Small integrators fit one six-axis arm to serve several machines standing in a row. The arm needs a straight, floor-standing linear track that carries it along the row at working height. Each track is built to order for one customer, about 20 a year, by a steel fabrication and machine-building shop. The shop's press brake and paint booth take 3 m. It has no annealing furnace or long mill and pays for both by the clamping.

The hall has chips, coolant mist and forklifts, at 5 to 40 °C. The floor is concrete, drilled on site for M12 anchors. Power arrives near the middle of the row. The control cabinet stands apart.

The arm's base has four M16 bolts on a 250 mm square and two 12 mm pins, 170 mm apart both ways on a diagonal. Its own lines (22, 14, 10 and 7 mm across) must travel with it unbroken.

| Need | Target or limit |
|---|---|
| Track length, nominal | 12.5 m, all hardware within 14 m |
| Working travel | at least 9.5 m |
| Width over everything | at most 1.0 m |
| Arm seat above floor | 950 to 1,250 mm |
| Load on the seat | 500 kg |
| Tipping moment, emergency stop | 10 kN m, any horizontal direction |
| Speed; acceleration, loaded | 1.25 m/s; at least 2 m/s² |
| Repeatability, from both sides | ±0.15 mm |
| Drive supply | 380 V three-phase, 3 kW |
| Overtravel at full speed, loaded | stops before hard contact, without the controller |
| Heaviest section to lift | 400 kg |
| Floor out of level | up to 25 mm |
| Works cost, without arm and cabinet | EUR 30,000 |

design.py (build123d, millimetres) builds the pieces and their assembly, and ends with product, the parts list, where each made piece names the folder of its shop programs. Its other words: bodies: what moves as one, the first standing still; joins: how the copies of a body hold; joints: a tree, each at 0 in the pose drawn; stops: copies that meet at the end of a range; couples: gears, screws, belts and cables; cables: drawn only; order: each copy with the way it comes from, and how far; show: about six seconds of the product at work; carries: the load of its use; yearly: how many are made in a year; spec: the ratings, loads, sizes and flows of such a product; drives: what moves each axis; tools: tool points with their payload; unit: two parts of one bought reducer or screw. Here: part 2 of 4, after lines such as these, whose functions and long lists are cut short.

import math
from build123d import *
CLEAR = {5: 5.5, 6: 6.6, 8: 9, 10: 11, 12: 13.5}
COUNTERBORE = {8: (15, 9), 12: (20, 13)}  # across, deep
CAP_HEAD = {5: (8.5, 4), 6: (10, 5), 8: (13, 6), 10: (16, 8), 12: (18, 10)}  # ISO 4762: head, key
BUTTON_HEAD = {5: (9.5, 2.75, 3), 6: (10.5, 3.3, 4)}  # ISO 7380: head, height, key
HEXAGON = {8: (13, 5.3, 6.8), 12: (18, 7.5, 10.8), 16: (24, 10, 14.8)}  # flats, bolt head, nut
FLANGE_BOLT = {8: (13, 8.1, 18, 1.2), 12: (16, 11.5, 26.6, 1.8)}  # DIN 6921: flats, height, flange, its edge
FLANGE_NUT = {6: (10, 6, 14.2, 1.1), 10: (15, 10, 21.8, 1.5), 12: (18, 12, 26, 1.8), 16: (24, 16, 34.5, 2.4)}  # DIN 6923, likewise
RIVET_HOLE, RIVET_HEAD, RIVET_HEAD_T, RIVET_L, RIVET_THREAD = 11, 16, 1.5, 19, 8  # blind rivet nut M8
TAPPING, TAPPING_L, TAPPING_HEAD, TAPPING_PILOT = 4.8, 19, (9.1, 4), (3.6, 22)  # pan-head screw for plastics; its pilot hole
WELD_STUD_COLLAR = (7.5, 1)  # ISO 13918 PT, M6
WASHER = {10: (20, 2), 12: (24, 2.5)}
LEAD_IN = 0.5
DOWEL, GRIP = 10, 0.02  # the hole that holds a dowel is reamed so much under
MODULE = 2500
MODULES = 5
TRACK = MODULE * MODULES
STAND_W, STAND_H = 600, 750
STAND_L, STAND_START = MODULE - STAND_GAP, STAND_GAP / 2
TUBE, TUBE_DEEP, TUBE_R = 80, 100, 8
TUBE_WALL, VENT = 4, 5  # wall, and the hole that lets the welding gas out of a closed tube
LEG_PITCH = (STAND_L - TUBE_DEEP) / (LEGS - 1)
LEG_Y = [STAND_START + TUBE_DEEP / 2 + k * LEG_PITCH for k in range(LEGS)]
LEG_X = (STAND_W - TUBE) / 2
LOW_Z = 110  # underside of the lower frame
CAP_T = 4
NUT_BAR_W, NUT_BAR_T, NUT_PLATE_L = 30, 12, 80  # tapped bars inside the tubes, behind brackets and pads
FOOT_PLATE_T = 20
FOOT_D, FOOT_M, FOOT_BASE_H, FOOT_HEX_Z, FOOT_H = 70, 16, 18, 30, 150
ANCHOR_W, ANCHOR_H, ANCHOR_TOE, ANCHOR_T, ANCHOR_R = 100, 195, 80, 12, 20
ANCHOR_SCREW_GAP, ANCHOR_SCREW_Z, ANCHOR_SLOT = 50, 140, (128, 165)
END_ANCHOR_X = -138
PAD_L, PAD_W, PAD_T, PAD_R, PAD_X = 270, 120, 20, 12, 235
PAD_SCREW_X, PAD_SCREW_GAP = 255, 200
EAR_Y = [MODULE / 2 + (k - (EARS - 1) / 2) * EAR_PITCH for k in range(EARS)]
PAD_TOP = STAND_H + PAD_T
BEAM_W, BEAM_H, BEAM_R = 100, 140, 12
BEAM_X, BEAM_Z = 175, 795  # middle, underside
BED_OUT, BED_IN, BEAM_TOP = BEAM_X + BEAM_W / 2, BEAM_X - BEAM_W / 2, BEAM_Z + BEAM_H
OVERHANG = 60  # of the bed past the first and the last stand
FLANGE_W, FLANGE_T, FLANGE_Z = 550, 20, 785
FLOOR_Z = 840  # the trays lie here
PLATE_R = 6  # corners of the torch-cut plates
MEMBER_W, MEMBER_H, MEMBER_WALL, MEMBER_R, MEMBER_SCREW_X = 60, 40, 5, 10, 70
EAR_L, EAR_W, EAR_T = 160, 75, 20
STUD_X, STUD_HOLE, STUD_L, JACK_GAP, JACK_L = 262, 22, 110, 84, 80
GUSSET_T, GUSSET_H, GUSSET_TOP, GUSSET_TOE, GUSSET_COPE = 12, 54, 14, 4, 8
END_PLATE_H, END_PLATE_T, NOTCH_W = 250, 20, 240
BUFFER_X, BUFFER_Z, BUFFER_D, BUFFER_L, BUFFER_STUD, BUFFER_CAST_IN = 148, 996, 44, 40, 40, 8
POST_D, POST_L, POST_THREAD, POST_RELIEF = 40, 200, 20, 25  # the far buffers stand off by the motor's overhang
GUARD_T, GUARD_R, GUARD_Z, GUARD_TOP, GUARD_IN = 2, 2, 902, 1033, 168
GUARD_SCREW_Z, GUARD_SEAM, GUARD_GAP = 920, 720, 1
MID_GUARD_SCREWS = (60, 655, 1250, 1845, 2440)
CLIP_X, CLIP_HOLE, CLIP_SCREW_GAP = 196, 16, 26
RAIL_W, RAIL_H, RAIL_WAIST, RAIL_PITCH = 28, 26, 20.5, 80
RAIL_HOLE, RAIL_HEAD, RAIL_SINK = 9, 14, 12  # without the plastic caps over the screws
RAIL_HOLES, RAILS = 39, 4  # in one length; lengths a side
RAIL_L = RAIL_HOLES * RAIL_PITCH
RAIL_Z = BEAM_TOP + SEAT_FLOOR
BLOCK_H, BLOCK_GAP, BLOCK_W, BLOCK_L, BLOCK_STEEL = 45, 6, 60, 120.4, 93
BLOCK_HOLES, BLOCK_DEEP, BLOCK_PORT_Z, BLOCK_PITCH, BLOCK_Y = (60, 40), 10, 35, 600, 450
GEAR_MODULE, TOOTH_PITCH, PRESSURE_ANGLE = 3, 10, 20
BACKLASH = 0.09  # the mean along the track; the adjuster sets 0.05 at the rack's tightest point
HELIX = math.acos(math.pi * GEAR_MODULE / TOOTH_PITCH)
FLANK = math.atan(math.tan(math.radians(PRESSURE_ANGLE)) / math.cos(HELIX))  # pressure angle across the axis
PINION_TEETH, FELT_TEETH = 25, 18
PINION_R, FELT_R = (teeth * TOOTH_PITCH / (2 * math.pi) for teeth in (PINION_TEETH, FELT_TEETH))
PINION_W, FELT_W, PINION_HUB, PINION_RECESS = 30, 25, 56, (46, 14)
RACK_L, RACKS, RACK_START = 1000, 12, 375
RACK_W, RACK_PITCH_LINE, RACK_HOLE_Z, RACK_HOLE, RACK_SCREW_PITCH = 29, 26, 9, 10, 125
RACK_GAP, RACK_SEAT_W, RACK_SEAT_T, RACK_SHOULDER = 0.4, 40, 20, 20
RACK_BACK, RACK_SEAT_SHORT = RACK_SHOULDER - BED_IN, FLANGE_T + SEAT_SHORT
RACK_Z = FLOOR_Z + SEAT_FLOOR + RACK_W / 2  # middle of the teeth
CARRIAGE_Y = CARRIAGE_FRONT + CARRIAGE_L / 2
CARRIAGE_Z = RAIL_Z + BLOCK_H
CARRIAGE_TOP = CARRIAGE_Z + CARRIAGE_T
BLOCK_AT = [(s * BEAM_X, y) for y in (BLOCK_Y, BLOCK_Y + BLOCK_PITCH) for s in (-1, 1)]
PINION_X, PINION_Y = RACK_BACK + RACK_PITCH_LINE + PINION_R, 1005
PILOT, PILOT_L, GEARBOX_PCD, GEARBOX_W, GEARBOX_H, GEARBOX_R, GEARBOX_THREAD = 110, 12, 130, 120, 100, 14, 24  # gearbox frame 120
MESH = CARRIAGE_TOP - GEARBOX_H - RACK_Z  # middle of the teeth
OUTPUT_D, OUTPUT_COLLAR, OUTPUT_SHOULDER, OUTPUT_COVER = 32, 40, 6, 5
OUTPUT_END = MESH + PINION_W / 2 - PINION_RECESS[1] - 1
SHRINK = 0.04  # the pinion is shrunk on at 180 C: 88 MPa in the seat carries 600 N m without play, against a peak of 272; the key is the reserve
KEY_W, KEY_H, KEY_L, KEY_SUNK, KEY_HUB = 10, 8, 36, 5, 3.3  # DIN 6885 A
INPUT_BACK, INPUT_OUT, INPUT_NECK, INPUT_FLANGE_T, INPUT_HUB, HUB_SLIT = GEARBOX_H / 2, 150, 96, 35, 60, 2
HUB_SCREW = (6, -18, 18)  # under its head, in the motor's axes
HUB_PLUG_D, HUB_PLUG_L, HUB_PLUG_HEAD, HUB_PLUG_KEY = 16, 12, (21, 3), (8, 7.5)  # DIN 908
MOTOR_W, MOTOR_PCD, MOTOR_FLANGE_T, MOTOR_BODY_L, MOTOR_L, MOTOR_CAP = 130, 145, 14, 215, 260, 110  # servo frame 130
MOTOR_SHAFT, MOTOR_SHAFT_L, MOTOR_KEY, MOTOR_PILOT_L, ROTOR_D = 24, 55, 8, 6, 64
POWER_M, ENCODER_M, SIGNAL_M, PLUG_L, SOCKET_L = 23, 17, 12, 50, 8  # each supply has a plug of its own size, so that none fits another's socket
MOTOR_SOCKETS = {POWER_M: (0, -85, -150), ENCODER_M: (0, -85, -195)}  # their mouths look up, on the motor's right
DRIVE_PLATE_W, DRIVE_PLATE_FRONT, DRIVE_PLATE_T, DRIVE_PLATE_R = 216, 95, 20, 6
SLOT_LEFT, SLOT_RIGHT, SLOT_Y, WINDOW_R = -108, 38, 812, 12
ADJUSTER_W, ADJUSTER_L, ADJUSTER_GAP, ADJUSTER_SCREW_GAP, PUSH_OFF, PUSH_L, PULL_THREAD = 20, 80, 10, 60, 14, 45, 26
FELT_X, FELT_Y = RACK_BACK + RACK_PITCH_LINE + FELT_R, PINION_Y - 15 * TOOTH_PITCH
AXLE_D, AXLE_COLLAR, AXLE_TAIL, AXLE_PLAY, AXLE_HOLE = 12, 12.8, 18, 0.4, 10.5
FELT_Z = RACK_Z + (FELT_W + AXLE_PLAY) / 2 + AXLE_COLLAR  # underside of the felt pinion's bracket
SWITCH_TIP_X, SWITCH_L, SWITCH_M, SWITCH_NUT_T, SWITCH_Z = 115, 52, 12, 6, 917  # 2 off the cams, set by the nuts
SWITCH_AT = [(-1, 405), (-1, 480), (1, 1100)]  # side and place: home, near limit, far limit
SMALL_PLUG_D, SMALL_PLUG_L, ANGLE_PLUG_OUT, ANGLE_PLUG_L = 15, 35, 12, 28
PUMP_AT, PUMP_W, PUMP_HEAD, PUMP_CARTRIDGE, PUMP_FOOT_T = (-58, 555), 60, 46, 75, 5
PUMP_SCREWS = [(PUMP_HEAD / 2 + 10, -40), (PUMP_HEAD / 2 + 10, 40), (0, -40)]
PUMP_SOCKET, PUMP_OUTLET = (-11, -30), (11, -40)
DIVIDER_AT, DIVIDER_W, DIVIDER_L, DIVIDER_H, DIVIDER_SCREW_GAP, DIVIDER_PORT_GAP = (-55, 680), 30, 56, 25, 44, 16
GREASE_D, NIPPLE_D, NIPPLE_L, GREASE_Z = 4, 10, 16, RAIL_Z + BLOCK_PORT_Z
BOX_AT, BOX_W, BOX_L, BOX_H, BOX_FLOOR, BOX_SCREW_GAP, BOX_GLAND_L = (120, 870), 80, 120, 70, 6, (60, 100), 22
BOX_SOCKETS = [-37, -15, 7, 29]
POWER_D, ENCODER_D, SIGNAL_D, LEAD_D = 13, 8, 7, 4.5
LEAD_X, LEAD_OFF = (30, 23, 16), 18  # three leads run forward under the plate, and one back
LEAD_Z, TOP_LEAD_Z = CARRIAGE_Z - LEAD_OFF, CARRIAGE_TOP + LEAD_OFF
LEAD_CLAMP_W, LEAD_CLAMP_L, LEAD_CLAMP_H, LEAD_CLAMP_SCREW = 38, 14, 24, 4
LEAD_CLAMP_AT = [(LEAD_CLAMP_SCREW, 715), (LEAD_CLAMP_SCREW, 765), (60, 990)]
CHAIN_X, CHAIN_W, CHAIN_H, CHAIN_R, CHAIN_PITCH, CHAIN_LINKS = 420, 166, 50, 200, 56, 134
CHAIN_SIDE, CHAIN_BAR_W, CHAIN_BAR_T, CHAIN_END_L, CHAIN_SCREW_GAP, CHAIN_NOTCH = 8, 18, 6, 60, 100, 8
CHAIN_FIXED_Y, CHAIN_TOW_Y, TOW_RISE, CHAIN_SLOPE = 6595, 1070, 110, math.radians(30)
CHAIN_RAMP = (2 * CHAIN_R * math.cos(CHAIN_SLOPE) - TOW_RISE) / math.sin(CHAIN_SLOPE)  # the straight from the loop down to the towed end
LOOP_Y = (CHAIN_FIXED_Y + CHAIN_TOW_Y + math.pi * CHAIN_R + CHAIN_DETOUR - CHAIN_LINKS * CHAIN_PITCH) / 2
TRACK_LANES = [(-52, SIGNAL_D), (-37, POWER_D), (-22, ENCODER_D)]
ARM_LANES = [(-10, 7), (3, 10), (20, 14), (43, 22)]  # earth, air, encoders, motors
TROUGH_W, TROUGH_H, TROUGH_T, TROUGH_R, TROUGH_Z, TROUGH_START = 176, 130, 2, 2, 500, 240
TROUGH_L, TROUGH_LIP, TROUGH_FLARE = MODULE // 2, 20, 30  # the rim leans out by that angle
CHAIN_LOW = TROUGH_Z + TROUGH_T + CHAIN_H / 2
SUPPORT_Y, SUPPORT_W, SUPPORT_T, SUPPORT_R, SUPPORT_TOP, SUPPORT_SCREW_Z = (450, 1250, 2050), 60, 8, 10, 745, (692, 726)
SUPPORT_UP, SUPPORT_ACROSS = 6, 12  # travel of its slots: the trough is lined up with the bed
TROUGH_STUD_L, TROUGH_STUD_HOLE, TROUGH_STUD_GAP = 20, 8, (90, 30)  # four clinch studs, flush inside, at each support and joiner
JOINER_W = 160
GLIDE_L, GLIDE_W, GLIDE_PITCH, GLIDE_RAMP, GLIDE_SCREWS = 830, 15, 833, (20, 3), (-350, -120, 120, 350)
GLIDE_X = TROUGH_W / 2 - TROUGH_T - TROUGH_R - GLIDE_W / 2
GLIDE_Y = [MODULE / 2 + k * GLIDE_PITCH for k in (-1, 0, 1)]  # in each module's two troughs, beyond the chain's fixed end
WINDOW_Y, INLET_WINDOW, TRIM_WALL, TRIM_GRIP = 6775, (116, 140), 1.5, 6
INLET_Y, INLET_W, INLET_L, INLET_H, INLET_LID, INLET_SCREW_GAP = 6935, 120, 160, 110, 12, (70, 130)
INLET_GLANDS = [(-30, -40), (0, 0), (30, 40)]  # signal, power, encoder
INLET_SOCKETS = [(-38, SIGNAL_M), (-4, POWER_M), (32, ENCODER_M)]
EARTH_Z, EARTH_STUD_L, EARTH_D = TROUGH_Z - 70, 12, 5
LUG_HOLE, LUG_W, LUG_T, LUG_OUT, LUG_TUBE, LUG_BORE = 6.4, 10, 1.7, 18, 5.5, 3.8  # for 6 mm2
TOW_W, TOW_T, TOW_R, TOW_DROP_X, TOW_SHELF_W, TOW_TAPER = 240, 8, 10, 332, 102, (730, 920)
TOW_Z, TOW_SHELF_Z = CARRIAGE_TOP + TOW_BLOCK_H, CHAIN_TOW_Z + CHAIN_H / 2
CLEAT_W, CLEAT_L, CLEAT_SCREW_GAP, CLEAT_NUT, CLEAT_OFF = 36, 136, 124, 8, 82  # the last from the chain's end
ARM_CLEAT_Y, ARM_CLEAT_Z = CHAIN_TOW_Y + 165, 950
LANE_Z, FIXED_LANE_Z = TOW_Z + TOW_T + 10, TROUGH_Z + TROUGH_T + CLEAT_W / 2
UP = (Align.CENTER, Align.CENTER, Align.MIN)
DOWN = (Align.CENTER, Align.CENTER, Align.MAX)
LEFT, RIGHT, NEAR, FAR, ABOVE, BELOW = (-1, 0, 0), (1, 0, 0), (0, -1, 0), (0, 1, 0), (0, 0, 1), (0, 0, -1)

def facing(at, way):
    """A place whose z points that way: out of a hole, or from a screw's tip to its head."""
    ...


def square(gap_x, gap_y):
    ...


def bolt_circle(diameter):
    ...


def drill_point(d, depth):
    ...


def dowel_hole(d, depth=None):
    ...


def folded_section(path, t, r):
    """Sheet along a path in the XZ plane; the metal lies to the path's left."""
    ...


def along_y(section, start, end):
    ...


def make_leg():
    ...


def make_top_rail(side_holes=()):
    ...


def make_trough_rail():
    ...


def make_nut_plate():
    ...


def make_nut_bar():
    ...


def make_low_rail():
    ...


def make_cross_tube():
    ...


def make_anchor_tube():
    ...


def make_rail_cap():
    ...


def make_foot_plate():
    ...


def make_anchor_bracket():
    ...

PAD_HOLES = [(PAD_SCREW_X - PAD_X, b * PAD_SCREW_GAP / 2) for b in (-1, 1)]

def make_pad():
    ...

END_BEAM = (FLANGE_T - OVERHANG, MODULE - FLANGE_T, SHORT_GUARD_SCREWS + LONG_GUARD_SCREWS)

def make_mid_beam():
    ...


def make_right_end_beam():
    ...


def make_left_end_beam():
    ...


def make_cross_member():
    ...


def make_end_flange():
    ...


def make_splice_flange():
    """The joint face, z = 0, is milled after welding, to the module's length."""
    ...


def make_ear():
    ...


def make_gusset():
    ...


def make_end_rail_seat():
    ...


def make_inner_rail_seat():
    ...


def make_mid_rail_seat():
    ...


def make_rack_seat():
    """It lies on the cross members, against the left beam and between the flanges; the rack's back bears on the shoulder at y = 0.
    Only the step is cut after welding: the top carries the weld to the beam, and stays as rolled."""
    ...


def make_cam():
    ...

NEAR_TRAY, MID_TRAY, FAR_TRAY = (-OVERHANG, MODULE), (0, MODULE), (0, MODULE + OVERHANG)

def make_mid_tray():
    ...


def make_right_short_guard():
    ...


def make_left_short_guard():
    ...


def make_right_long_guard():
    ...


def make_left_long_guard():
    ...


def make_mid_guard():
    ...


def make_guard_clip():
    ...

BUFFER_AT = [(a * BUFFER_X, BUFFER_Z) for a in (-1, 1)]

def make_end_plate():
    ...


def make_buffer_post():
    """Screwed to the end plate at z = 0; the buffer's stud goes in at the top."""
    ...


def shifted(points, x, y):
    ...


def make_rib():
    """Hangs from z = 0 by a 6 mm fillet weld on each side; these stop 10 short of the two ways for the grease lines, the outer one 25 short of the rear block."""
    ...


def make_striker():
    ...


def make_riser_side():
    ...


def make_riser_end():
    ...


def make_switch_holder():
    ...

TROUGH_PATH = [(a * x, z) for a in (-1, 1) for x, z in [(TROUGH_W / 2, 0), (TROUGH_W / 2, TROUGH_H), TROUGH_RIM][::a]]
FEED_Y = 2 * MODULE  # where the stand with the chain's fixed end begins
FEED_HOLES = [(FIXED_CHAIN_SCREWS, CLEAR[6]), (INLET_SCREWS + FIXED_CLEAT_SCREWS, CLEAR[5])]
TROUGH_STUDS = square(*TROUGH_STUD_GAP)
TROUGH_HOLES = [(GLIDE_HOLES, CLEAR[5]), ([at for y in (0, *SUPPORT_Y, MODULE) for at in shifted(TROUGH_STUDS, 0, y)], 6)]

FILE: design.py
def make_trough(start=0, end=TROUGH_L):
    """Where no glide rail stands on them, its holes drain it."""
    with BuildPart() as trough:
        along_y(folded_section(TROUGH_PATH, TROUGH_T, TROUGH_R), start + GUARD_GAP, end - GUARD_GAP)
        for points, d in TROUGH_HOLES:
            with Locations(*[(x, y) for x, y in points if start < y < end]):
                Hole(d / 2, TROUGH_T)
    return trough.part


def make_end_trough():
    return make_trough(TROUGH_START)


def make_feed_trough():
    with BuildPart() as trough:
        add(make_trough(TROUGH_L, MODULE))
        with BuildSketch():
            with Locations((0, WINDOW_Y - FEED_Y)):
                RectangleRounded(*INLET_WINDOW, WINDOW_R)
        extrude(amount=TROUGH_T, mode=Mode.SUBTRACT)
        for points, d in FEED_HOLES:
            with Locations(*shifted(points, 0, -FEED_Y)):
                Hole(d / 2, TROUGH_T)
    return trough.part


SUPPORT_X, SUPPORT_Z = STAND_W / 2 + RIVET_HEAD_T, TROUGH_Z - SUPPORT_T
SUPPORT_PATH = [(SUPPORT_X - CHAIN_X - TROUGH_W / 2, 0), (0, 0), (0, SUPPORT_TOP - SUPPORT_Z)]
SUPPORT_SLOTS = shifted(TROUGH_STUDS, SUPPORT_X - CHAIN_X, 0)


def make_trough_support():
    with BuildPart() as support:
        along_y(folded_section(SUPPORT_PATH, SUPPORT_T, SUPPORT_R), -SUPPORT_W / 2, SUPPORT_W / 2)
        with BuildSketch(Plane.YZ):
            with Locations(*[(0, z - SUPPORT_Z) for z in SUPPORT_SCREW_Z]):
                SlotCenterToCenter(SUPPORT_UP, CLEAR[8], rotation=90)
        extrude(amount=-SUPPORT_T, mode=Mode.SUBTRACT)
        with BuildSketch():
            with Locations(*SUPPORT_SLOTS):
                SlotCenterToCenter(SUPPORT_ACROSS, TROUGH_STUD_HOLE)
        extrude(amount=SUPPORT_T, mode=Mode.SUBTRACT)
    return support.part


def make_trough_joiner():
    """Two troughs meet on it between stands; in the middle of a stand they meet on a support."""
    with BuildPart() as plate:
        with BuildSketch():
            RectangleRounded(JOINER_W, SUPPORT_W, PLATE_R)
        extrude(amount=SUPPORT_T)
        with Locations(*TROUGH_STUDS):
            Hole(TROUGH_STUD_HOLE / 2)
    return plate.part


GLIDE_OUTLINE = [(a * x, y) for a in (1, -1) for x, y in [(GLIDE_L / 2, 0), (GLIDE_L / 2, CHAIN_H - GLIDE_RAMP[1]), (GLIDE_L / 2 - GLIDE_RAMP[0], CHAIN_H)][::a]]


def make_glide_rail():
    """It stands on y = 0, as high as the chain, with a ramp at each end."""
    with BuildPart() as rail:
        with BuildSketch():
            Polygon(*GLIDE_OUTLINE, align=None)
        extrude(amount=GLIDE_W / 2, both=True)
        with Locations(*[facing((x, 0, 0), NEAR) for x in GLIDE_SCREWS]):
            Hole(TAPPING_PILOT[0] / 2, TAPPING_PILOT[1])
            drill_point(*TAPPING_PILOT)
    return rail.part


# ================================================================ bought: fasteners
def shank(d, length):
    Cylinder(d / 2, length - LEAD_IN, align=DOWN)
    with Locations((0, 0, -length)):
        Cone(d / 2 - LEAD_IN, d / 2, LEAD_IN, align=UP)


def hexagon(flats, z, height, mode=Mode.ADD):
    with BuildSketch(Plane.XY.offset(z)) as section:
        RegularPolygon(flats / 2, 6, major_radius=False)
    extrude(section.sketch, height, mode=mode)


def make_cap_screw(d, length, washer=False):
    """ISO 4762; with a captive washer (DIN 6900), whose underside is then at z = 0."""
    head, key = CAP_HEAD[d]
    across, thick = WASHER[d] if washer else (0, 0)
    with BuildPart() as screw:
        with Locations((0, 0, thick)):
            Cylinder(head / 2, d, align=UP)
        chamfer(screw.edges().group_by(Axis.Z)[-1], d / 10)
        if washer:
            Cylinder(across / 2, thick, align=UP)
        shank(d, length - thick)
        hexagon(key, thick + d, -0.55 * d, Mode.SUBTRACT)
    return screw.part


def make_button_screw(d, length):
    head, height, key = BUTTON_HEAD[d]
    with BuildPart() as screw:
        with BuildSketch(Plane.XZ):
            with BuildLine():
                Polyline((0.7 * key, height), (0, height), (0, 0), (head / 2, 0), (head / 2, 0.15 * height))
                RadiusArc((head / 2, 0.15 * height), (0.7 * key, height), -0.55 * head)
            make_face()
        revolve(axis=Axis.Z)
        shank(d, length)
        hexagon(key, height, -0.6 * height, Mode.SUBTRACT)
    return screw.part


def make_hex_bolt(d, length):
    with BuildPart() as bolt:
        hexagon(HEXAGON[d][0], 0, HEXAGON[d][1])
        shank(d, length)
    return bolt.part


def make_flange_bolt(d, length):
    flats, height, across, edge = FLANGE_BOLT[d]
    with BuildPart() as bolt:
        hexagon(flats, 0, height)
        Cylinder(across / 2, edge, align=UP)
        shank(d, length)
    return bolt.part


def make_nut(d, height=None):
    with BuildPart() as nut:
        hexagon(HEXAGON[d][0], 0, height or HEXAGON[d][2])
        Hole(d / 2)
    return nut.part


def make_flange_nut(d):
    flats, height, across, edge = FLANGE_NUT[d]
    with BuildPart() as nut:
        hexagon(flats, 0, height)
        Cylinder(across / 2, edge, align=UP)
        Hole(d / 2)
    return nut.part


def make_rivet_nut():
    with BuildPart() as nut:
        Cylinder(RIVET_HEAD / 2, RIVET_HEAD_T, align=UP)
        shank(RIVET_HOLE, RIVET_L)
        Hole(8 / 2)
        Hole(CLEAR[8] / 2, RIVET_L - RIVET_THREAD)  # the neck that folds
    return nut.part


def make_tapping_screw():
    with BuildPart() as screw:
        Cylinder(TAPPING_HEAD[0] / 2, TAPPING_HEAD[1], align=UP)
        fillet(screw.edges().group_by(Axis.Z)[-1], 1.5)
        Cylinder(TAPPING / 2, TAPPING_L - 0.8 * TAPPING, align=DOWN)
        with Locations((0, 0, -TAPPING_L)):
            Cone(0.5, TAPPING / 2, 0.8 * TAPPING, align=UP)
        with Locations(*[Pos(0, 0, TAPPING_HEAD[1]) * Rot(0, 0, turn) for turn in (0, 90)]):  # cross recess
            Box(TAPPING, 1, 2.5, align=DOWN, mode=Mode.SUBTRACT)
    return screw.part


def make_clinch_stud():
    with BuildPart() as stud:
        Cylinder(6 / 2, TROUGH_STUD_L, align=UP)
        chamfer(stud.edges().group_by(Axis.Z)[-1], 0.6)
    return stud.part


def make_earth_stud():
    with BuildPart() as stud:
        Cylinder(WELD_STUD_COLLAR[0] / 2, WELD_STUD_COLLAR[1], align=UP)
        Cylinder(6 / 2, EARTH_STUD_L, align=UP)
        chamfer(stud.edges().group_by(Axis.Z)[-1], LEAD_IN)
    return stud.part


def make_jack_screw():
    with BuildPart() as screw:
        shank(12, JACK_L)
        hexagon(6, 0, -8, Mode.SUBTRACT)
    return screw.part


def make_stud():
    with BuildPart() as stud:
        shank(16, STUD_L)
    return stud.part


def make_dowel(d, length):
    with BuildPart() as pin:
        Cylinder(d / 2, length, align=UP)
        chamfer(pin.edges().filter_by(GeomType.CIRCLE), d / 10)
    return pin.part


def make_levelling_foot():
    with BuildPart() as foot:
        with BuildSketch(Plane.XZ):
            Polygon((0, 0), (FOOT_D / 2, 0), (FOOT_D / 2, FOOT_BASE_H / 3), (FOOT_M, FOOT_BASE_H), (0, FOOT_BASE_H), align=None)
        revolve(axis=Axis.Z)
        hexagon(HEXAGON[FOOT_M][0], FOOT_BASE_H, FOOT_HEX_Z - FOOT_BASE_H)
        Cylinder(FOOT_M / 2, FOOT_H, align=UP)
    return foot.part


def make_buffer():
    with BuildPart() as buffer:
        Cylinder(BUFFER_D / 2, BUFFER_L, align=UP)
        fillet(buffer.edges().group_by(Axis.Z)[-1], BUFFER_D / 4)
        Hole(10 / 2, BUFFER_CAST_IN)
    return buffer.part


def make_buffer_stud():
    with BuildPart() as stud:
        Cylinder(10 / 2, BUFFER_CAST_IN, align=UP)
        shank(10, BUFFER_STUD)
    return stud.part


# ================================================================ bought: guides and drive
def rail_bar(length, play):
    w, waist, h = RAIL_W / 2 + play, RAIL_WAIST / 2 + play, RAIL_H
    with BuildPart() as bar:
        with BuildSketch(Plane.YZ):
            Polygon((0, -play), (w, -play), (w, h * 0.45), (waist, h * 0.58), (waist, h * 0.68), (w, h * 0.8), (w, h * 0.95 + play), (w - h * 0.05, h + play), (0, h + play), align=None)
            mirror(about=Plane.YZ)
        extrude(amount=length / 2, both=True)
    return bar.part


def make_rail():
    with BuildPart() as rail:
        add(rail_bar(RAIL_L, 0))
        with Locations((0, 0, RAIL_H)):
            with GridLocations(RAIL_PITCH, 0, RAIL_HOLES, 1):
                CounterBoreHole(RAIL_HOLE / 2, RAIL_HEAD / 2, RAIL_SINK, RAIL_H)
    return rail.part


def make_block():
    with BuildPart() as block:
        with Locations((0, 0, BLOCK_GAP)):
            Box(BLOCK_STEEL, BLOCK_W, BLOCK_H - BLOCK_GAP, align=UP)
            Box(BLOCK_L, BLOCK_W - 2, BLOCK_H - BLOCK_GAP - 2, align=UP)  # end caps with wipers
        add(rail_bar(BLOCK_L, 0.15), mode=Mode.SUBTRACT)
        with Locations(*[(x, y, BLOCK_H) for x, y in square(*BLOCK_HOLES)]):
            Hole(8 / 2, BLOCK_DEEP)
        with Locations(facing((BLOCK_L / 2, 0, BLOCK_PORT_Z), RIGHT)):
            Hole(6 / 2, 7)
    return block.part


RACK_SCREWS = [(k + 0.5) * RACK_SCREW_PITCH for k in range(RACK_L // RACK_SCREW_PITCH)]


def make_rack():
    """Along y, its back on z = 0; it begins and ends in a gap between teeth."""
    tip, root = RACK_PITCH_LINE + GEAR_MODULE, RACK_PITCH_LINE - 1.25 * GEAR_MODULE
    half = lambda z: TOOTH_PITCH / 4 - (z - RACK_PITCH_LINE) * math.tan(FLANK)
    middles = [(k + 0.5) * TOOTH_PITCH for k in range(-2, RACK_L // TOOTH_PITCH + 2)]
    teeth = [(y + b * half(z), z) for y in middles for b, z in ((-1, root), (-1, tip), (1, tip), (1, root))]
    with BuildPart() as rack:
        with BuildSketch(Plane.YZ):
            Polygon((teeth[0][0], 0), (teeth[-1][0], 0), *teeth[::-1], align=None)
        extrude(amount=RACK_W, dir=(math.cos(HELIX), math.sin(HELIX), 0), both=True)
        with Locations((0, RACK_L / 2)):
            Box(RACK_W, RACK_L - RACK_GAP, 2 * tip, mode=Mode.INTERSECT)
        with Locations(*[facing((-RACK_W / 2, y, RACK_HOLE_Z), LEFT) for y in RACK_SCREWS]):
            CounterBoreHole(RACK_HOLE / 2, COUNTERBORE[8][0] / 2, COUNTERBORE[8][1], RACK_W)
    return rack.part


def helical_gear(teeth, radius, width):
    """Right-handed, about z; in its middle plane z = 0 one tooth points to -y."""
    base, tip, root = radius * math.cos(FLANK), radius + GEAR_MODULE, radius - 1.25 * GEAR_MODULE
    involute = lambda r: math.sqrt((r / base) ** 2 - 1) - math.acos(base / r)
    half = lambda r: (TOOTH_PITCH / 2 - BACKLASH) / (2 * radius) + involute(radius) - involute(max(r, base))
    polar = lambda r, a: (r * math.cos(a), r * math.sin(a))
    twist, step = width * math.tan(HELIX) / radius, 2 * math.pi / teeth
    radii = [base + (tip - base) * k / 4 for k in range(5)]
    with BuildSketch(Plane.XY.offset(-width / 2)) as section:
        with BuildLine():
            for k in range(teeth):
                middle = k * step - math.pi / 2 - twist / 2
                rising, falling = ([polar(r, middle + b * half(r)) for r in radii] for b in (-1, 1))
                Spline(*rising)
                Line(rising[-1], falling[-1])
                Spline(*falling[::-1])
                Polyline(falling[0], polar(root, middle + half(root)), polar(root, middle + step - half(root)), polar(base, middle + step - half(base)))
        make_face()
    return Solid.extrude_linear_with_rotation(section.sketch.face(), (0, 0, 0), (0, 0, width), math.degrees(twist))


def make_pinion():
    with BuildPart() as pinion:
        add(helical_gear(PINION_TEETH, PINION_R, PINION_W))
        Cylinder(PINION_HUB / 2, MESH - OUTPUT_SHOULDER, align=DOWN)
        with Locations(facing((0, 0, OUTPUT_SHOULDER - MESH), BELOW)):
            dowel_hole(OUTPUT_D - SHRINK)
        Box(KEY_W, OUTPUT_D / 2 + KEY_HUB, 2 * MESH, align=(Align.CENTER, Align.MIN, Align.CENTER), mode=Mode.SUBTRACT)
        with Locations((0, 0, PINION_W / 2)):
            Hole(PINION_RECESS[0] / 2, PINION_RECESS[1])
    return pinion.part


def make_felt_pinion():
    with BuildPart() as felt:
        add(helical_gear(FELT_TEETH, FELT_R, FELT_W))
        Hole(AXLE_D / 2 + 0.05)
    return felt.part


def make_felt_axle():
    """Its collar bears on the bracket at z = 0; the oil comes in at its tail."""
    with BuildPart() as axle:
        hexagon(17, 0, AXLE_COLLAR)
        Cylinder(AXLE_D / 2, AXLE_COLLAR + FELT_W + AXLE_PLAY, align=UP)
        with Locations((0, 0, AXLE_COLLAR + FELT_W + AXLE_PLAY)):
            Cylinder(AXLE_D, 2, align=UP)
        Cylinder(10 / 2, AXLE_TAIL, align=DOWN)
        with Locations(facing((0, 0, -AXLE_TAIL), BELOW)):
            Hole(6 / 2, 7)
            Hole(1.5, AXLE_TAIL + AXLE_COLLAR + FELT_W / 2 + 2)
        with Locations(facing((0, 0, AXLE_COLLAR + FELT_W / 2), RIGHT)):
            Hole(1, AXLE_D)
    return axle.part


KEY_Z = (OUTPUT_SHOULDER + OUTPUT_END) / 2
OUTPUT_TAIL, INPUT_TIP = GEARBOX_H, OUTPUT_COLLAR / 2 + 0.3
INPUT_HUB_L = MOTOR_SHAFT_L - MOTOR_PILOT_L
HUB_WAY = (INPUT_OUT - HUB_SCREW[2], -HUB_SCREW[1], -INPUT_BACK - MOTOR_W / 2)


def make_gearbox():
    """A planetary stage in the neck drives a bevel stage; the case hangs by the face opposite its output."""
    with BuildPart() as housing:
        with BuildSketch():
            RectangleRounded(GEARBOX_W, GEARBOX_W, GEARBOX_R)
        extrude(amount=-GEARBOX_H)
        with Locations((0, 0, OUTPUT_COVER)):  # the two bearing covers
            Cylinder(PILOT / 2 - 0.01, OUTPUT_COVER + GEARBOX_H + PILOT_L, align=DOWN)
        rims = housing.edges().group_by(Axis.Z)
        chamfer(rims[0] + rims[-1], 1)
        with BuildSketch(Plane.YZ):
            with Locations((0, -INPUT_BACK)):
                Circle(INPUT_NECK / 2)
        extrude(amount=INPUT_OUT)
        with BuildSketch(Plane.YZ.offset(INPUT_OUT)) as motor_seat:
            with Locations((0, -INPUT_BACK)):
                Rectangle(MOTOR_W, MOTOR_W)
            chamfer(motor_seat.vertices(), 7)
        extrude(amount=-INPUT_FLANGE_T)
        with Locations(facing((INPUT_OUT, 0, -INPUT_BACK), RIGHT)):
            dowel_hole(PILOT, MOTOR_PILOT_L + 1)
            Hole(INPUT_HUB / 2 + 1, MOTOR_SHAFT_L + 5)
            Hole(MOTOR_SHAFT / 2 + 0.05, INPUT_OUT)
            with Locations(*bolt_circle(MOTOR_PCD)):
                Hole(8 / 2, 18)
        with Locations(facing(HUB_WAY, BELOW)):  # way to the hub's screw
            Hole(HUB_PLUG_D / 2, MOTOR_W / 2)
        Hole(OUTPUT_COLLAR / 2 + 0.05, OUTPUT_TAIL + 0.5)
        with Locations(*[facing((x, y, -GEARBOX_H), BELOW) for x, y in bolt_circle(GEARBOX_PCD)]):
            Hole(10 / 2, GEARBOX_THREAD)
    return housing.part


def make_gearbox_output():
    with BuildPart() as shaft:
        Cylinder(OUTPUT_D / 2, OUTPUT_END, align=UP)
        chamfer(shaft.edges().group_by(Axis.Z)[-1], 1)
        with Locations((0, 0, OUTPUT_SHOULDER)):
            Cylinder(OUTPUT_COLLAR / 2, OUTPUT_SHOULDER + OUTPUT_TAIL, align=DOWN)
        with BuildSketch(Plane.XZ.offset(KEY_SUNK - OUTPUT_D / 2)):
            with Locations((0, KEY_Z)):
                SlotOverall(KEY_L, KEY_W, rotation=90)
        extrude(amount=-KEY_H, mode=Mode.SUBTRACT)
        with Locations((0, 0, OUTPUT_END)):
            Hole(12 / 2, 28)
    return shaft.part


def make_key():
    with BuildPart() as key:
        with BuildSketch():
            SlotOverall(KEY_L, KEY_W)
        extrude(amount=KEY_H)
        chamfer(key.edges().group_by(Axis.Z)[-1], LEAD_IN)
    return key.part


def make_gearbox_input():
    """In the motor's axes: a keyed clamp hub on the shaft of the bevel pinion."""
    with BuildPart() as hub:
        with Locations((0, 0, MOTOR_PILOT_L + 2)):
            Cylinder(INPUT_HUB / 2, INPUT_HUB_L + 2, align=UP)
            Cylinder(MOTOR_SHAFT / 2, INPUT_OUT - INPUT_TIP - MOTOR_PILOT_L - 2, align=UP)
        Hole(MOTOR_SHAFT / 2 + 0.01, MOTOR_SHAFT_L + 0.5)
        Box(MOTOR_KEY, MOTOR_SHAFT / 2 + KEY_HUB, MOTOR_SHAFT_L, align=(Align.CENTER, Align.MIN, Align.MIN), mode=Mode.SUBTRACT)
        Box(HUB_SLIT, INPUT_HUB, MOTOR_SHAFT_L - 10, align=(Align.CENTER, Align.MAX, Align.MIN), mode=Mode.SUBTRACT)
        with Locations(facing(HUB_SCREW, RIGHT)):
            Cylinder(COUNTERBORE[8][0] / 2, INPUT_HUB / 2, align=UP, mode=Mode.SUBTRACT)
            Hole(CLEAR[8] / 2, HUB_SCREW[0])
            Hole(8 / 2, INPUT_HUB / 2)
    return hub.part


def make_hub_plug():
    with BuildPart() as plug:
        Cylinder(HUB_PLUG_HEAD[0] / 2, HUB_PLUG_HEAD[1], align=UP)
        shank(HUB_PLUG_D, HUB_PLUG_L)
        hexagon(HUB_PLUG_KEY[0], HUB_PLUG_HEAD[1], -HUB_PLUG_KEY[1], Mode.SUBTRACT)
    return plug.part


def make_motor():
    with BuildPart() as case:
        with BuildSketch() as flange_outline:
            Rectangle(MOTOR_W, MOTOR_W)
            chamfer(flange_outline.vertices(), 7)
            with Locations(*bolt_circle(MOTOR_PCD)):
                Circle(CLEAR[8] / 2, mode=Mode.SUBTRACT)
        extrude(amount=-MOTOR_FLANGE_T)
        with BuildSketch(Plane.XY.offset(-MOTOR_FLANGE_T)):  # stator and brake, with a channel to each screw
            Rectangle(MOTOR_W, MOTOR_W)
            with Locations(*square(MOTOR_W, MOTOR_W)):
                RectangleRounded(48, 48, 10, mode=Mode.SUBTRACT)
        extrude(amount=MOTOR_FLANGE_T - MOTOR_BODY_L)
        Cylinder(MOTOR_CAP / 2, MOTOR_L, align=DOWN)  # encoder cap
        fillet(case.edges().group_by(Axis.Z)[0], 8)
        Cylinder(PILOT / 2 - 0.01, MOTOR_PILOT_L, align=UP)
        chamfer(case.edges().group_by(Axis.Z)[-1], LEAD_IN)
        for d, (x, y, z) in MOTOR_SOCKETS.items():  # right-angle sockets
            with Locations(facing((x, y, z), RIGHT)):
                Cylinder(d / 2, SOCKET_L, align=UP)
                Cylinder(d / 2 + 1.5, 38, align=DOWN)
            with Locations((x - 24, y, z)):
                Box(d - 1, -y - MOTOR_W / 2, d - 1, align=(Align.CENTER, Align.MIN, Align.CENTER))
        Hole(MOTOR_SHAFT / 2 + 0.05, MOTOR_BODY_L + 0.5)
        with Locations((0, 0, -MOTOR_FLANGE_T - 10)):
            Cylinder(ROTOR_D / 2 + 0.5, 141, align=DOWN, mode=Mode.SUBTRACT)
    return case.part


def make_motor_rotor():
    with BuildPart() as rotor:
        with Locations((0, 0, MOTOR_SHAFT_L)):
            Cylinder(MOTOR_SHAFT / 2, MOTOR_SHAFT_L + MOTOR_BODY_L, align=DOWN)
        chamfer(rotor.edges().group_by(Axis.Z)[-1], 1)
        with Locations((0, 0, -MOTOR_FLANGE_T - 10.5)):
            Cylinder(ROTOR_D / 2, 140, align=DOWN)
        with Locations((0, 0, MOTOR_SHAFT_L - 3)):
            Box(MOTOR_KEY, MOTOR_SHAFT / 2 + 3, 40, align=(Align.CENTER, Align.MIN, Align.MAX))
    return rotor.part


# ================================================================ bought: electrics and lubrication
def make_motor_plug(d):
    with BuildPart() as plug:
        Cylinder(d / 2 + 2.5, 20, align=UP)
        Cylinder(d / 2 - 0.5, PLUG_L, align=UP)
        chamfer(plug.edges().group_by(Axis.Z)[-1], 2)
        Hole(d / 2, SOCKET_L + 0.5)
    return plug.part


def make_plug():
    with BuildPart() as plug:
        Cylinder(SMALL_PLUG_D / 2, 12, align=UP)
        Cone(SMALL_PLUG_D / 2 - 1, LEAD_D, SMALL_PLUG_L, align=UP)
        Cylinder(SWITCH_M / 2, 8, align=DOWN)
    return plug.part


def make_angle_plug():
    """Screws over a switch's tail; the lead leaves along x."""
    with BuildPart() as plug:
        with Locations((0, 0, -8)):
            Cylinder(SMALL_PLUG_D / 2, ANGLE_PLUG_OUT + 15, align=UP)
        with Locations(facing((0, 0, ANGLE_PLUG_OUT), RIGHT)):
            Cylinder(LEAD_D, ANGLE_PLUG_L, align=UP)
        Cylinder(SWITCH_M / 2, 8, align=DOWN, mode=Mode.SUBTRACT)
    return plug.part


def make_switch():
    with BuildPart() as switch:
        Cylinder(SWITCH_M / 2, SWITCH_L, align=UP)
        chamfer(switch.edges().filter_by(GeomType.CIRCLE), LEAD_IN)
    return switch.part


def make_junction_box():
    with BuildPart() as box:
        with BuildSketch():
            RectangleRounded(BOX_W, BOX_L, 8)
        extrude(amount=BOX_H)
        fillet(box.edges().group_by(Axis.Z)[-1], 3)
        with BuildSketch(Plane.XY.offset(BOX_H - 10)):  # seam of the lid
            RectangleRounded(BOX_W, BOX_L, 8)
            RectangleRounded(BOX_W - 2, BOX_L - 2, 7, mode=Mode.SUBTRACT)
        extrude(amount=1, mode=Mode.SUBTRACT)
        with Locations(*[(x, y, BOX_H) for x, y in square(*BOX_SCREW_GAP)]):
            CounterBoreHole(CLEAR[5] / 2, 5.5, BOX_H - BOX_FLOOR)
        with Locations(facing((0, BOX_L / 2, LANE_Z - CARRIAGE_TOP), FAR)):
            Cylinder(10, BOX_GLAND_L, align=UP)
        with Locations(*[facing((-BOX_W / 2, y, LEAD_OFF), LEFT) for y in BOX_SOCKETS]):
            Hole(SWITCH_M / 2, 10)
    return box.part


BOX_EARTH = (-INLET_W / 2, 0, EARTH_Z - TROUGH_Z)


def make_socket_box():
    """Hangs shut under the trough from z = 0: glands below, the lid to the right, and the cabinet's three sockets in its far wall."""
    with BuildPart() as box:
        with BuildSketch(Plane.YZ):
            RectangleRounded(INLET_L, INLET_H, 8, align=(Align.CENTER, Align.MAX))
        extrude(amount=INLET_W / 2, both=True)
        with BuildSketch(Plane.YZ.offset(INLET_W / 2 - INLET_LID)):  # seam of the lid
            with Locations((0, -INLET_H / 2)):
                RectangleRounded(INLET_L, INLET_H, 8)
                RectangleRounded(INLET_L - 2, INLET_H - 2, 7, mode=Mode.SUBTRACT)
        extrude(amount=1, mode=Mode.SUBTRACT)
        with Locations(*[facing((INLET_W / 2, y, z - INLET_H / 2), RIGHT) for y, z in square(INLET_L - 20, INLET_H - 20)]):  # its captive screws
            Hole(5, 3)
        with Locations(*square(*INLET_SCREW_GAP)):
            Hole(5 / 2, 12)
        for (x, y), (across, d) in zip(INLET_GLANDS, TRACK_LANES):
            with Locations((x, y, -INLET_H)):
                Cylinder(d / 2 + 6, BOX_GLAND_L, align=DOWN)
        for x, d in INLET_SOCKETS:
            with Locations(facing((x, INLET_L / 2 + 2 * SOCKET_L, BOX_EARTH[2]), FAR)):
                Cylinder(d / 2, 2 * SOCKET_L, align=DOWN)
                Hole(d / 2 - 1.5, SOCKET_L)
        with Locations(facing(BOX_EARTH, LEFT)):
            add(make_earth_stud())
    return box.part


def make_edge_trim():
    """Sits on the rim of the trough's window, whose underside is at z = 0."""
    grown = lambda by: (INLET_WINDOW[0] + 2 * by, INLET_WINDOW[1] + 2 * by, WINDOW_R + by)
    with BuildPart() as trim:
        with BuildSketch(Plane.XY.offset(-TRIM_WALL)):
            RectangleRounded(*grown(TRIM_GRIP))
            RectangleRounded(*grown(-TRIM_WALL), mode=Mode.SUBTRACT)
        extrude(amount=TROUGH_T + 2 * TRIM_WALL)
        with BuildSketch():
            RectangleRounded(*grown(TRIM_GRIP))
            RectangleRounded(*grown(0), mode=Mode.SUBTRACT)
        extrude(amount=TROUGH_T, mode=Mode.SUBTRACT)
    return trim.part


def make_earth_lug():
    """The wire leaves along x."""
    with BuildPart() as lug:
        with BuildSketch():
            Circle(LUG_W / 2)
            Rectangle(LUG_W, LUG_W, align=(Align.MIN, Align.CENTER))
        extrude(amount=LUG_T)
        Hole(LUG_HOLE / 2)
        with Locations(facing((LUG_OUT, 0, LUG_TUBE / 2), RIGHT)):
            Cylinder(LUG_TUBE / 2, LUG_OUT - LUG_W + 1, align=DOWN)
            Hole(LUG_BORE / 2, LUG_OUT - LUG_W)
    return lug.part


def make_cable_cleat():
    """The cables run along y; two screws come through the sheet under z = 0 into the nuts of its cap."""
    with BuildPart() as cleat:
        Box(CLEAT_L, CLEAT_W, CLEAT_W, align=UP)
        for across, d in TRACK_LANES + ARM_LANES:
            with Locations(facing((across, 0, CLEAT_W / 2), FAR)):
                Hole(d / 2)
        with GridLocations(CLEAT_SCREW_GAP, 0, 2, 1):
            Hole(5 / 2)
            Hole(CLEAR[5] / 2, CLEAT_W - CLEAT_NUT)
    return cleat.part


def make_lead_clamp():
    """Hangs from z = 0 by one screw."""
    with BuildPart() as clamp:
        with Locations((LEAD_CLAMP_W / 2 - LEAD_CLAMP_L / 2, 0, 0)):
            Box(LEAD_CLAMP_W, LEAD_CLAMP_L, LEAD_CLAMP_H, align=DOWN)
        fillet(clamp.edges().filter_by(Axis.Y).group_by(Axis.Z)[0], 2)
        with Locations(*[facing((x - LEAD_CLAMP_SCREW, 0, -LEAD_OFF), FAR) for x in LEAD_X]):
            Hole(LEAD_D / 2)
        Hole(CLEAR[5] / 2)
    return clamp.part


LOW_RUN = CHAIN_FIXED_Y - LOOP_Y
LAID_LINKS = int(LOW_RUN / CHAIN_PITCH)
CHAIN_L = CHAIN_LINKS * CHAIN_PITCH
CHAIN_WAY = [(LOW_RUN, 0), ((math.pi + CHAIN_SLOPE) * CHAIN_R, -1), (CHAIN_RAMP, 0), (CHAIN_SLOPE * CHAIN_R, 1)]  # length and hand of each straight and bend


def chain_place(s):
    """The point s along the chain from its fixed end, in the side view about the loop's centre; y points out of the loop."""
    place = Location((LOW_RUN, -CHAIN_R), 180)
    for length, hand in CHAIN_WAY:
        step = min(max(s, 0), length)
        place *= Pos(0, hand * CHAIN_R) * Rot(0, 0, hand * math.degrees(step / CHAIN_R)) * Pos(0, -hand * CHAIN_R) if hand else Pos(step, 0)
        s -= step
    return place * Pos(s, 0)

def chain_links(first, last, bracket_at, hole):
    """Side bands and cross bars from one link to another, with the end bracket at one end. The links glide on their inner edges."""
    stations = [(k * CHAIN_PITCH + along, dent) for k in range(first, last) for along, dent in ((0, CHAIN_NOTCH), (CHAIN_NOTCH, 0), (CHAIN_PITCH - CHAIN_NOTCH, 0))]
    stations = sorted([*stations, (last * CHAIN_PITCH, CHAIN_NOTCH), *[(s, 0) for s in bracket_at]])
    outer, inner = ([(chain_place(s) * Pos(0, b * (CHAIN_H / 2 - dent * share))).position for s, dent in stations] for b, share in ((1, 1), (-1, 1 / 4)))
    bracket = chain_place(sum(bracket_at) / 2) * Pos(0, (CHAIN_H - CHAIN_BAR_T) / 2)
    with BuildPart() as links:
        with BuildSketch(Plane.YZ.offset(CHAIN_W / 2 - CHAIN_SIDE)):
            Polygon(*outer, *inner[::-1], align=None)
        extrude(amount=CHAIN_SIDE, dir=RIGHT)
        mirror(about=Plane.YZ)
        with BuildSketch(Plane.YZ.offset(CHAIN_SIDE - CHAIN_W / 2)):
            with Locations(*[chain_place((k + 0.5) * CHAIN_PITCH) * Pos(0, b * ((CHAIN_H - CHAIN_BAR_T) / 2 - 1)) for k in range(first, last) for b in (-1, 1)]):
                Rectangle(CHAIN_BAR_W, CHAIN_BAR_T)
            with Locations(bracket.position):
                Rectangle(bracket_at[1] - bracket_at[0], CHAIN_BAR_T)
        extrude(amount=CHAIN_W - 2 * CHAIN_SIDE, dir=RIGHT)
        with Locations(*[(a * CHAIN_SCREW_GAP / 2, bracket.position.X, bracket.position.Y) for a in (-1, 1)]):
            Hole(hole / 2, CHAIN_BAR_T)
    return links.part


def make_chain_run():
    with BuildPart() as chain:
        add(chain_links(0, LAID_LINKS + 4, (-CHAIN_END_L, -CHAIN_NOTCH), CLEAR[6]))
        split(bisect_by=Plane.XY.offset(CHAIN_H / 2 - CHAIN_R), keep=Keep.BOTTOM)
    return chain.part


def make_chain_loop():
    with BuildPart() as chain:
        add(chain_links(LAID_LINKS + 1, CHAIN_LINKS, (CHAIN_L + CHAIN_NOTCH, CHAIN_L + CHAIN_END_L), 6))
        split(bisect_by=Plane.XY.offset(CHAIN_H / 2 - CHAIN_R + 0.1), keep=Keep.TOP)
    return chain.part


def make_lubricator():
    """Hangs from z = 0: pump head, with the cartridge toward +x."""
    with BuildPart() as pump:
        Box(PUMP_HEAD, PUMP_W, PUMP_W + PUMP_FOOT_T, align=DOWN)
        fillet(pump.edges().filter_by(Axis.X).group_by(Axis.Z)[0], 10)
        with Locations(facing((0, 0, -PUMP_FOOT_T - PUMP_W / 2), RIGHT)):
            Cylinder(PUMP_W / 2 - 3, PUMP_HEAD / 2 + PUMP_CARTRIDGE, align=UP)
        fillet(pump.edges().group_by(Axis.X)[-1], 6)
        with Locations((10, 0, 0)):
            Box(PUMP_HEAD + 20, PUMP_W + 36, PUMP_FOOT_T, align=DOWN)
        with Locations(*PUMP_SCREWS):
            Hole(CLEAR[5] / 2, PUMP_FOOT_T)
        with Locations(facing((PUMP_SOCKET[0], PUMP_W / 2, PUMP_SOCKET[1]), FAR)):
            Hole(SWITCH_M / 2, 10)
        with Locations(facing((PUMP_OUTLET[0], PUMP_W / 2, PUMP_OUTLET[1]), FAR)):
            Cylinder(NIPPLE_D / 2, NIPPLE_L, align=UP)
    return pump.part


DIVIDER_PORT_Z = GREASE_Z - CARRIAGE_Z
DIVIDER_PORTS = [((a * DIVIDER_W / 2, b * DIVIDER_PORT_GAP / 2, DIVIDER_PORT_Z), (a, 0, 0)) for b in (-1, 1) for a in (-1, 1)]
DIVIDER_ENDS = [((-8, b * DIVIDER_L / 2, DIVIDER_PORT_Z), (0, b, 0)) for b in (-1, 1)]  # inlet, outlet to the felt pinion


def make_grease_divider():
    with BuildPart() as divider:
        Box(DIVIDER_W, DIVIDER_L, DIVIDER_H, align=DOWN)
        with Locations(*[facing(at, way) for at, way in DIVIDER_PORTS + DIVIDER_ENDS]):
            Cylinder(NIPPLE_D / 2, NIPPLE_L, align=UP)
        with GridLocations(0, DIVIDER_SCREW_GAP, 1, 2):
            Hole(CLEAR[5] / 2)
    return divider.part


def make_grease_fitting():
    with BuildPart() as fitting:
        hexagon(NIPPLE_D, 0, 4)
        Cylinder(NIPPLE_D / 2 - 0.1, NIPPLE_L, align=UP)
        shank(6, 5)
        Hole(1.5)
        with Locations((0, 0, NIPPLE_L)):
            Hole(GREASE_D / 2 + 0.1, 12)
    return fitting.part


ELBOW_OUT = 10


def make_grease_elbow():
    """The tube leaves along -y."""
    with BuildPart() as elbow:
        hexagon(NIPPLE_D, 0, 4)
        Cylinder(NIPPLE_D / 2 - 0.1, NIPPLE_L, align=UP)
        shank(6, 5)
        with Locations(facing((0, 0, ELBOW_OUT), NEAR)):
            Cylinder(NIPPLE_D / 2 - 0.5, NIPPLE_L, align=UP)
        Hole(1.5, ELBOW_OUT)
        with Locations(facing((0, -NIPPLE_L, ELBOW_OUT), NEAR)):
            Hole(GREASE_D / 2 + 0.1, NIPPLE_L + 1)
    return elbow.part


# ================================================================ places
STANDS = [Pos(0, m * MODULE, 0) for m in range(MODULES)]
TURNED = Pos(0, MODULE, 0) * Rot(0, 0, 180)  # a module end for end
SIDES = [TURNED, Location()]  # left, right: what is drawn for the right side of a module, on both
ENDS = [Location(), Pos(0, TRACK, 0) * Rot(0, 0, 180)]  # what is drawn for the near end, at both
MID_BEDS = STANDS[1:-1]
BOTH_SIDES = [stand * side for stand in STANDS for side in SIDES]
LEG_PLACES = [side * Pos(LEG_X, y, 0) for side in BOTH_SIDES for y in LEG_Y]
EAR_PLACES = [side * Pos(0, y, 0) for side in BOTH_SIDES for y in EAR_Y]
ANCHORS = [*[leg * Pos(TUBE / 2, 0, 0) * Rot(0, 0, 180) for leg in LEG_PLACES], *[end * Pos(END_ANCHOR_X, STAND_START, 0) * Rot(0, 0, 90) for end in ENDS]]
LOW_CROSS_Y = [m * MODULE + y for m in range(MODULES) for y in LEG_Y][1:-1]
UPRIGHT = Rot(90, 0, 0)  # a flat plate stood across the track, its thickness toward the near end
SPLICES = [Pos(0, m * MODULE, 0) for m in range(1, MODULES)]
ALONG = Rot(0, 0, 90)
FLIPPED = Rot(180, 0, 0)
TRAYS = list(zip(STANDS, [NEAR_TRAY, *[MID_TRAY] * (MODULES - 2), FAR_TRAY]))
RACK_PLACES = [Pos(RACK_BACK, RACK_START + k * RACK_L, RACK_Z) * Rot(0, 90, 0) for k in range(RACKS)]
BLOCK_PLACES = [Pos(x, y, RAIL_Z) * Rot(0, 0, 90 if y < CARRIAGE_Y else -90) for x, y in BLOCK_AT]
RIGHT_GUARD = Plane((BED_OUT + GUARD_T, 0, GUARD_Z), x_dir=ABOVE, z_dir=LEFT).location
LEFT_GUARD = Plane((-BED_OUT - GUARD_T, 0, GUARD_Z), x_dir=ABOVE, z_dir=RIGHT).location
MID_SIDES = [stand * side for stand in MID_BEDS for side in SIDES]
GUARD_SCREW_PLACES = [
    *[end * facing((a * (BED_OUT + GUARD_T), y, GUARD_SCREW_Z), (a, 0, 0)) for a in (-1, 1) for end in ENDS for y in END_BEAM[2]],
    *[side * facing((BED_OUT + GUARD_T, y, GUARD_SCREW_Z), RIGHT) for side in MID_SIDES for y in MID_GUARD_SCREWS],
    *[end * Pos(a * CLIP_X, CLIP_HOLE - OVERHANG, GUARD_TOP) for end in ENDS for a in (-1, 1)],
]
END_FACE = -OVERHANG - END_PLATE_T
BUFFER_PLACES = [end * facing((x, off - OVERHANG, z), FAR) for end, off in zip(ENDS, (0, POST_L)) for x, z in BUFFER_AT]
TROUGH_AT = Pos(CHAIN_X, 0, TROUGH_Z)
TROUGH_PLACES = [stand * TROUGH_AT * turn for stand in STANDS for turn in SIDES[::-1]]
FEED_TROUGH = CHAIN_FIXED_Y // TROUGH_L
TROUGH_SEATS = [*[stand * Pos(0, y, 0) for stand in STANDS for y in SUPPORT_Y], *SPLICES]
TROUGH_STUD_PLACES = [at * TROUGH_AT * facing((x, y, TROUGH_T), BELOW) for at in TROUGH_SEATS for x, y in TROUGH_STUDS]
GLIDE_MIDDLES = [m * MODULE + y for m in range(MODULES) for y in GLIDE_Y if m * MODULE + y > CHAIN_FIXED_Y]
GLIDE_PLACES = [TROUGH_AT * Plane((a * GLIDE_X, y, TROUGH_T), x_dir=FAR, z_dir=RIGHT).location for y in GLIDE_MIDDLES for a in (-1, 1)]
CHAIN_AT = Pos(CHAIN_X, LOOP_Y, CHAIN_LOW + CHAIN_R)
CLEAT_PLACES = [  # in the trough, under the tow arm's shelf, on its upright
    Pos(CHAIN_X, CHAIN_FIXED_Y + CLEAT_OFF, TROUGH_Z + TROUGH_T),
    Pos(CHAIN_X, CHAIN_TOW_Y + CLEAT_OFF, TOW_SHELF_Z) * FLIPPED,
    Plane((TOW_DROP_X + TOW_T, ARM_CLEAT_Y, ARM_CLEAT_Z), x_dir=FAR, z_dir=RIGHT).location]
EARTH_PLACES = [  # on the socket box, and on the leg beside it
    Plane(Vector(CHAIN_X, INLET_Y, TROUGH_Z) + BOX_EARTH, x_dir=NEAR, z_dir=LEFT).location,
    Plane((STAND_W / 2, FEED_Y + LEG_Y[2], EARTH_Z), x_dir=FAR, z_dir=RIGHT).location]
DRIVE_PLATE_AT = Pos(PINION_X, PINION_Y, CARRIAGE_TOP)
ADJUSTER_Z = CARRIAGE_TOP + DRIVE_PLATE_T / 2
FELT_AT = Pos(FELT_X, FELT_Y, FELT_Z)
ELBOW_AT = FELT_AT * Pos(0, 0, AXLE_TAIL)
LEAD_CLAMP_PLACES = [Pos(x, y, CARRIAGE_Z) for x, y in LEAD_CLAMP_AT]
PINION_FACE = MESH + PINION_W / 2 - PINION_RECESS[1]
SWITCH_SIDES = [Pos(0, y, 0) * Rot(0, 0, 180 if side > 0 else 0) for side, y in SWITCH_AT]  # what is drawn for a switch on the left, at each switch
SWITCH_PLACES = [at * Plane((-SWITCH_TIP_X, 0, SWITCH_Z), x_dir=FAR, z_dir=RIGHT).location for at in SWITCH_SIDES]
BOX_SOCKET_AT = [(BOX_AT[0] - BOX_W / 2, BOX_AT[1] + y, TOP_LEAD_Z) for y in BOX_SOCKETS]
PUMP_SOCKET_AT = (PUMP_AT[0] + PUMP_SOCKET[0], PUMP_AT[1] + PUMP_W / 2, CARRIAGE_Z + PUMP_SOCKET[1])

if __name__ == "__main__":
    leg, top_rail, trough_rail, low_rail = make_leg(), make_top_rail(), make_trough_rail(), make_low_rail()
    cross_tube, anchor_tube, rail_cap, foot_plate = make_cross_tube(), make_anchor_tube(), make_rail_cap(), make_foot_plate()
    anchor_bracket, pad, foot = make_anchor_bracket(), make_pad(), make_levelling_foot()
    nut_plate, nut_bar, rivet_nut, post = make_nut_plate(), make_nut_bar(), make_rivet_nut(), make_buffer_post()
    mid_beam, right_end_beam, left_end_beam = make_mid_beam(), make_right_end_beam(), make_left_end_beam()
    cross_member, end_flange, splice_flange = make_cross_member(), make_end_flange(), make_splice_flange()
    ear, gusset, cam, rack_seat = make_ear(), make_gusset(), make_cam(), make_rack_seat()
    end_seat, inner_seat, mid_seat = make_end_rail_seat(), make_inner_rail_seat(), make_mid_rail_seat()
    mid_tray, mid_guard, guard_clip, end_plate = make_mid_tray(), make_mid_guard(), make_guard_clip(), make_end_plate()
    right_short, left_short = make_right_short_guard(), make_left_short_guard()
    right_long, left_long = make_right_long_guard(), make_left_long_guard()
    trough, joiner, support, glide_rail = make_trough(), make_trough_joiner(), make_trough_support(), make_glide_rail()
    riser_side, riser_end, holder, rib, striker = make_riser_side(), make_riser_end(), make_switch_holder(), make_rib(), make_striker()
    rail, block, rack, switch = make_rail(), make_block(), make_rack(), make_switch()
    buffer, buffer_stud, lead_clamp, cleat, lug = make_buffer(), make_buffer_stud(), make_lead_clamp(), make_cable_cleat(), make_earth_lug()
    plug, angle_plug, fitting = make_plug(), make_angle_plug(), make_grease_fitting()
    stud, jack, adjusting_screw = make_stud(), make_jack_screw(), make_hex_bolt(8, PUSH_L)
    clamp_bolt, support_screw = make_flange_bolt(12, 35), make_flange_bolt(8, 30)
    trough_stud, glide_screw = make_clinch_stud(), make_tapping_screw()
    nut = {d: make_nut(d) for d in (8, FOOT_M)}
    flange_nut = {d: make_flange_nut(d) for d in FLANGE_NUT}
    thin_nut = make_nut(SWITCH_M, SWITCH_NUT_T)
    cap = {size: make_cap_screw(*size) for size in ((5, 12), (5, 16), (5, 35), (5, 40), (5, 45), (6, 16), (8, 20), (8, 25), (8, 30), (8, 35), (8, 50), (10, 40), (12, 25), (12, 30))}
    sems = {size: make_cap_screw(*size, washer=True) for size in ((10, 30), (10, 40), (12, 40), (12, 60))}
    button = {size: make_button_screw(*size) for size in ((5, 8), (5, 10), (6, 16))}
    dowel = make_dowel(DOWEL, 30)

    assembly = Compound(children=[
        *[at * Pos(0, 0, LOW_Z) * leg for at in LEG_PLACES],  # Leg
        *[at * TURNED * Pos(LEG_X, MODULE / 2, STAND_H - TUBE / 2) * top_rail for at in STANDS],  # Top rail
        *[at * Pos(LEG_X, MODULE / 2, STAND_H - TUBE / 2) * trough_rail for at in STANDS],  # Trough rail
        *[at * Pos(LEG_X, y, STAND_H - TUBE / 2) * UPRIGHT * rail_cap for at in BOTH_SIDES for y in (STAND_START + CAP_T, STAND_START + STAND_L)],  # Rail cap
        *[at * Pos(LEG_X, y + LEG_PITCH / 2, LOW_Z + TUBE / 2) * low_rail for at in BOTH_SIDES for y in LEG_Y[:-1]],  # Low rail
        *[at * Pos(0, y, STAND_H - TUBE / 2) * cross_tube for at in STANDS for y in LEG_Y],  # Cross tube
        *[Pos(0, y, LOW_Z + TUBE / 2) * cross_tube for y in LOW_CROSS_Y],  # Cross tube
        *[at * Pos(0, LEG_Y[0], LOW_Z + TUBE / 2) * anchor_tube for at in ENDS],  # Anchor tube
        *[at * Plane((TUBE_WALL, 0, ANCHOR_SCREW_Z), x_dir=FAR, z_dir=RIGHT).location * nut_plate for at in ANCHORS],  # Nut plate
        *[at * Pos(PAD_SCREW_X, MODULE / 2, STAND_H - TUBE_WALL - NUT_BAR_T) * ALONG * nut_bar for at in BOTH_SIDES],  # Nut bar
        *[at * Pos(0, 0, LOW_Z - FOOT_PLATE_T) * foot_plate for at in LEG_PLACES],  # Foot plate
        *[at * foot for at in LEG_PLACES],  # Levelling foot
        *[at * Pos(0, 0, LOW_Z - FOOT_PLATE_T - HEXAGON[FOOT_M][2]) * nut[FOOT_M] for at in LEG_PLACES],  # Foot nut
        *[at * anchor_bracket for at in ANCHORS],  # Anchor bracket
        *[at * facing((-ANCHOR_T, b * ANCHOR_SCREW_GAP / 2, ANCHOR_SCREW_Z), LEFT) * sems[10, 30] for at in ANCHORS for b in (-1, 1)],  # Anchor bracket screw
        *[at * Pos(PAD_X, 0, STAND_H) * pad for at in EAR_PLACES],  # Pad
        *[at * Pos(PAD_X + x, y, PAD_TOP) * sems[10, 40] for at in EAR_PLACES for x, y in PAD_HOLES],  # Pad screw

        *[at * Pos(-BEAM_X, 0, BEAM_Z + BEAM_H / 2) * left_end_beam for at in ENDS],  # Left end beam
        *[at * Pos(BEAM_X, 0, BEAM_Z + BEAM_H / 2) * right_end_beam for at in ENDS],  # Right end beam
        *[at * Pos(BEAM_X, 0, BEAM_Z + BEAM_H / 2) * mid_beam for at in MID_SIDES],  # Mid beam
        *[at * Pos(0, y, FLOOR_Z - MEMBER_H / 2) * cross_member for at in STANDS for y in EAR_Y],  # Cross member
        *[at * Pos(0, FLANGE_T - OVERHANG, FLANGE_Z) * UPRIGHT * end_flange for at in ENDS],  # End flange
        *[at * Rot(0, 0, turn) * Pos(0, 0, FLANGE_Z) * UPRIGHT * splice_flange for at in SPLICES for turn in (0, 180)],  # Splice flange
        *[at * Pos(BED_OUT, 0, BEAM_Z) * ear for at in EAR_PLACES],  # Ear
        *[at * Pos(BED_OUT, y, BEAM_Z + EAR_T) * UPRIGHT * gusset for at in EAR_PLACES for y in (GUSSET_T - EAR_L / 2, EAR_L / 2)],  # Gusset
        *[at * Pos(a * BEAM_X, 0, BEAM_TOP) * ALONG * end_seat for at in ENDS for a in (-1, 1)],  # End rail seat
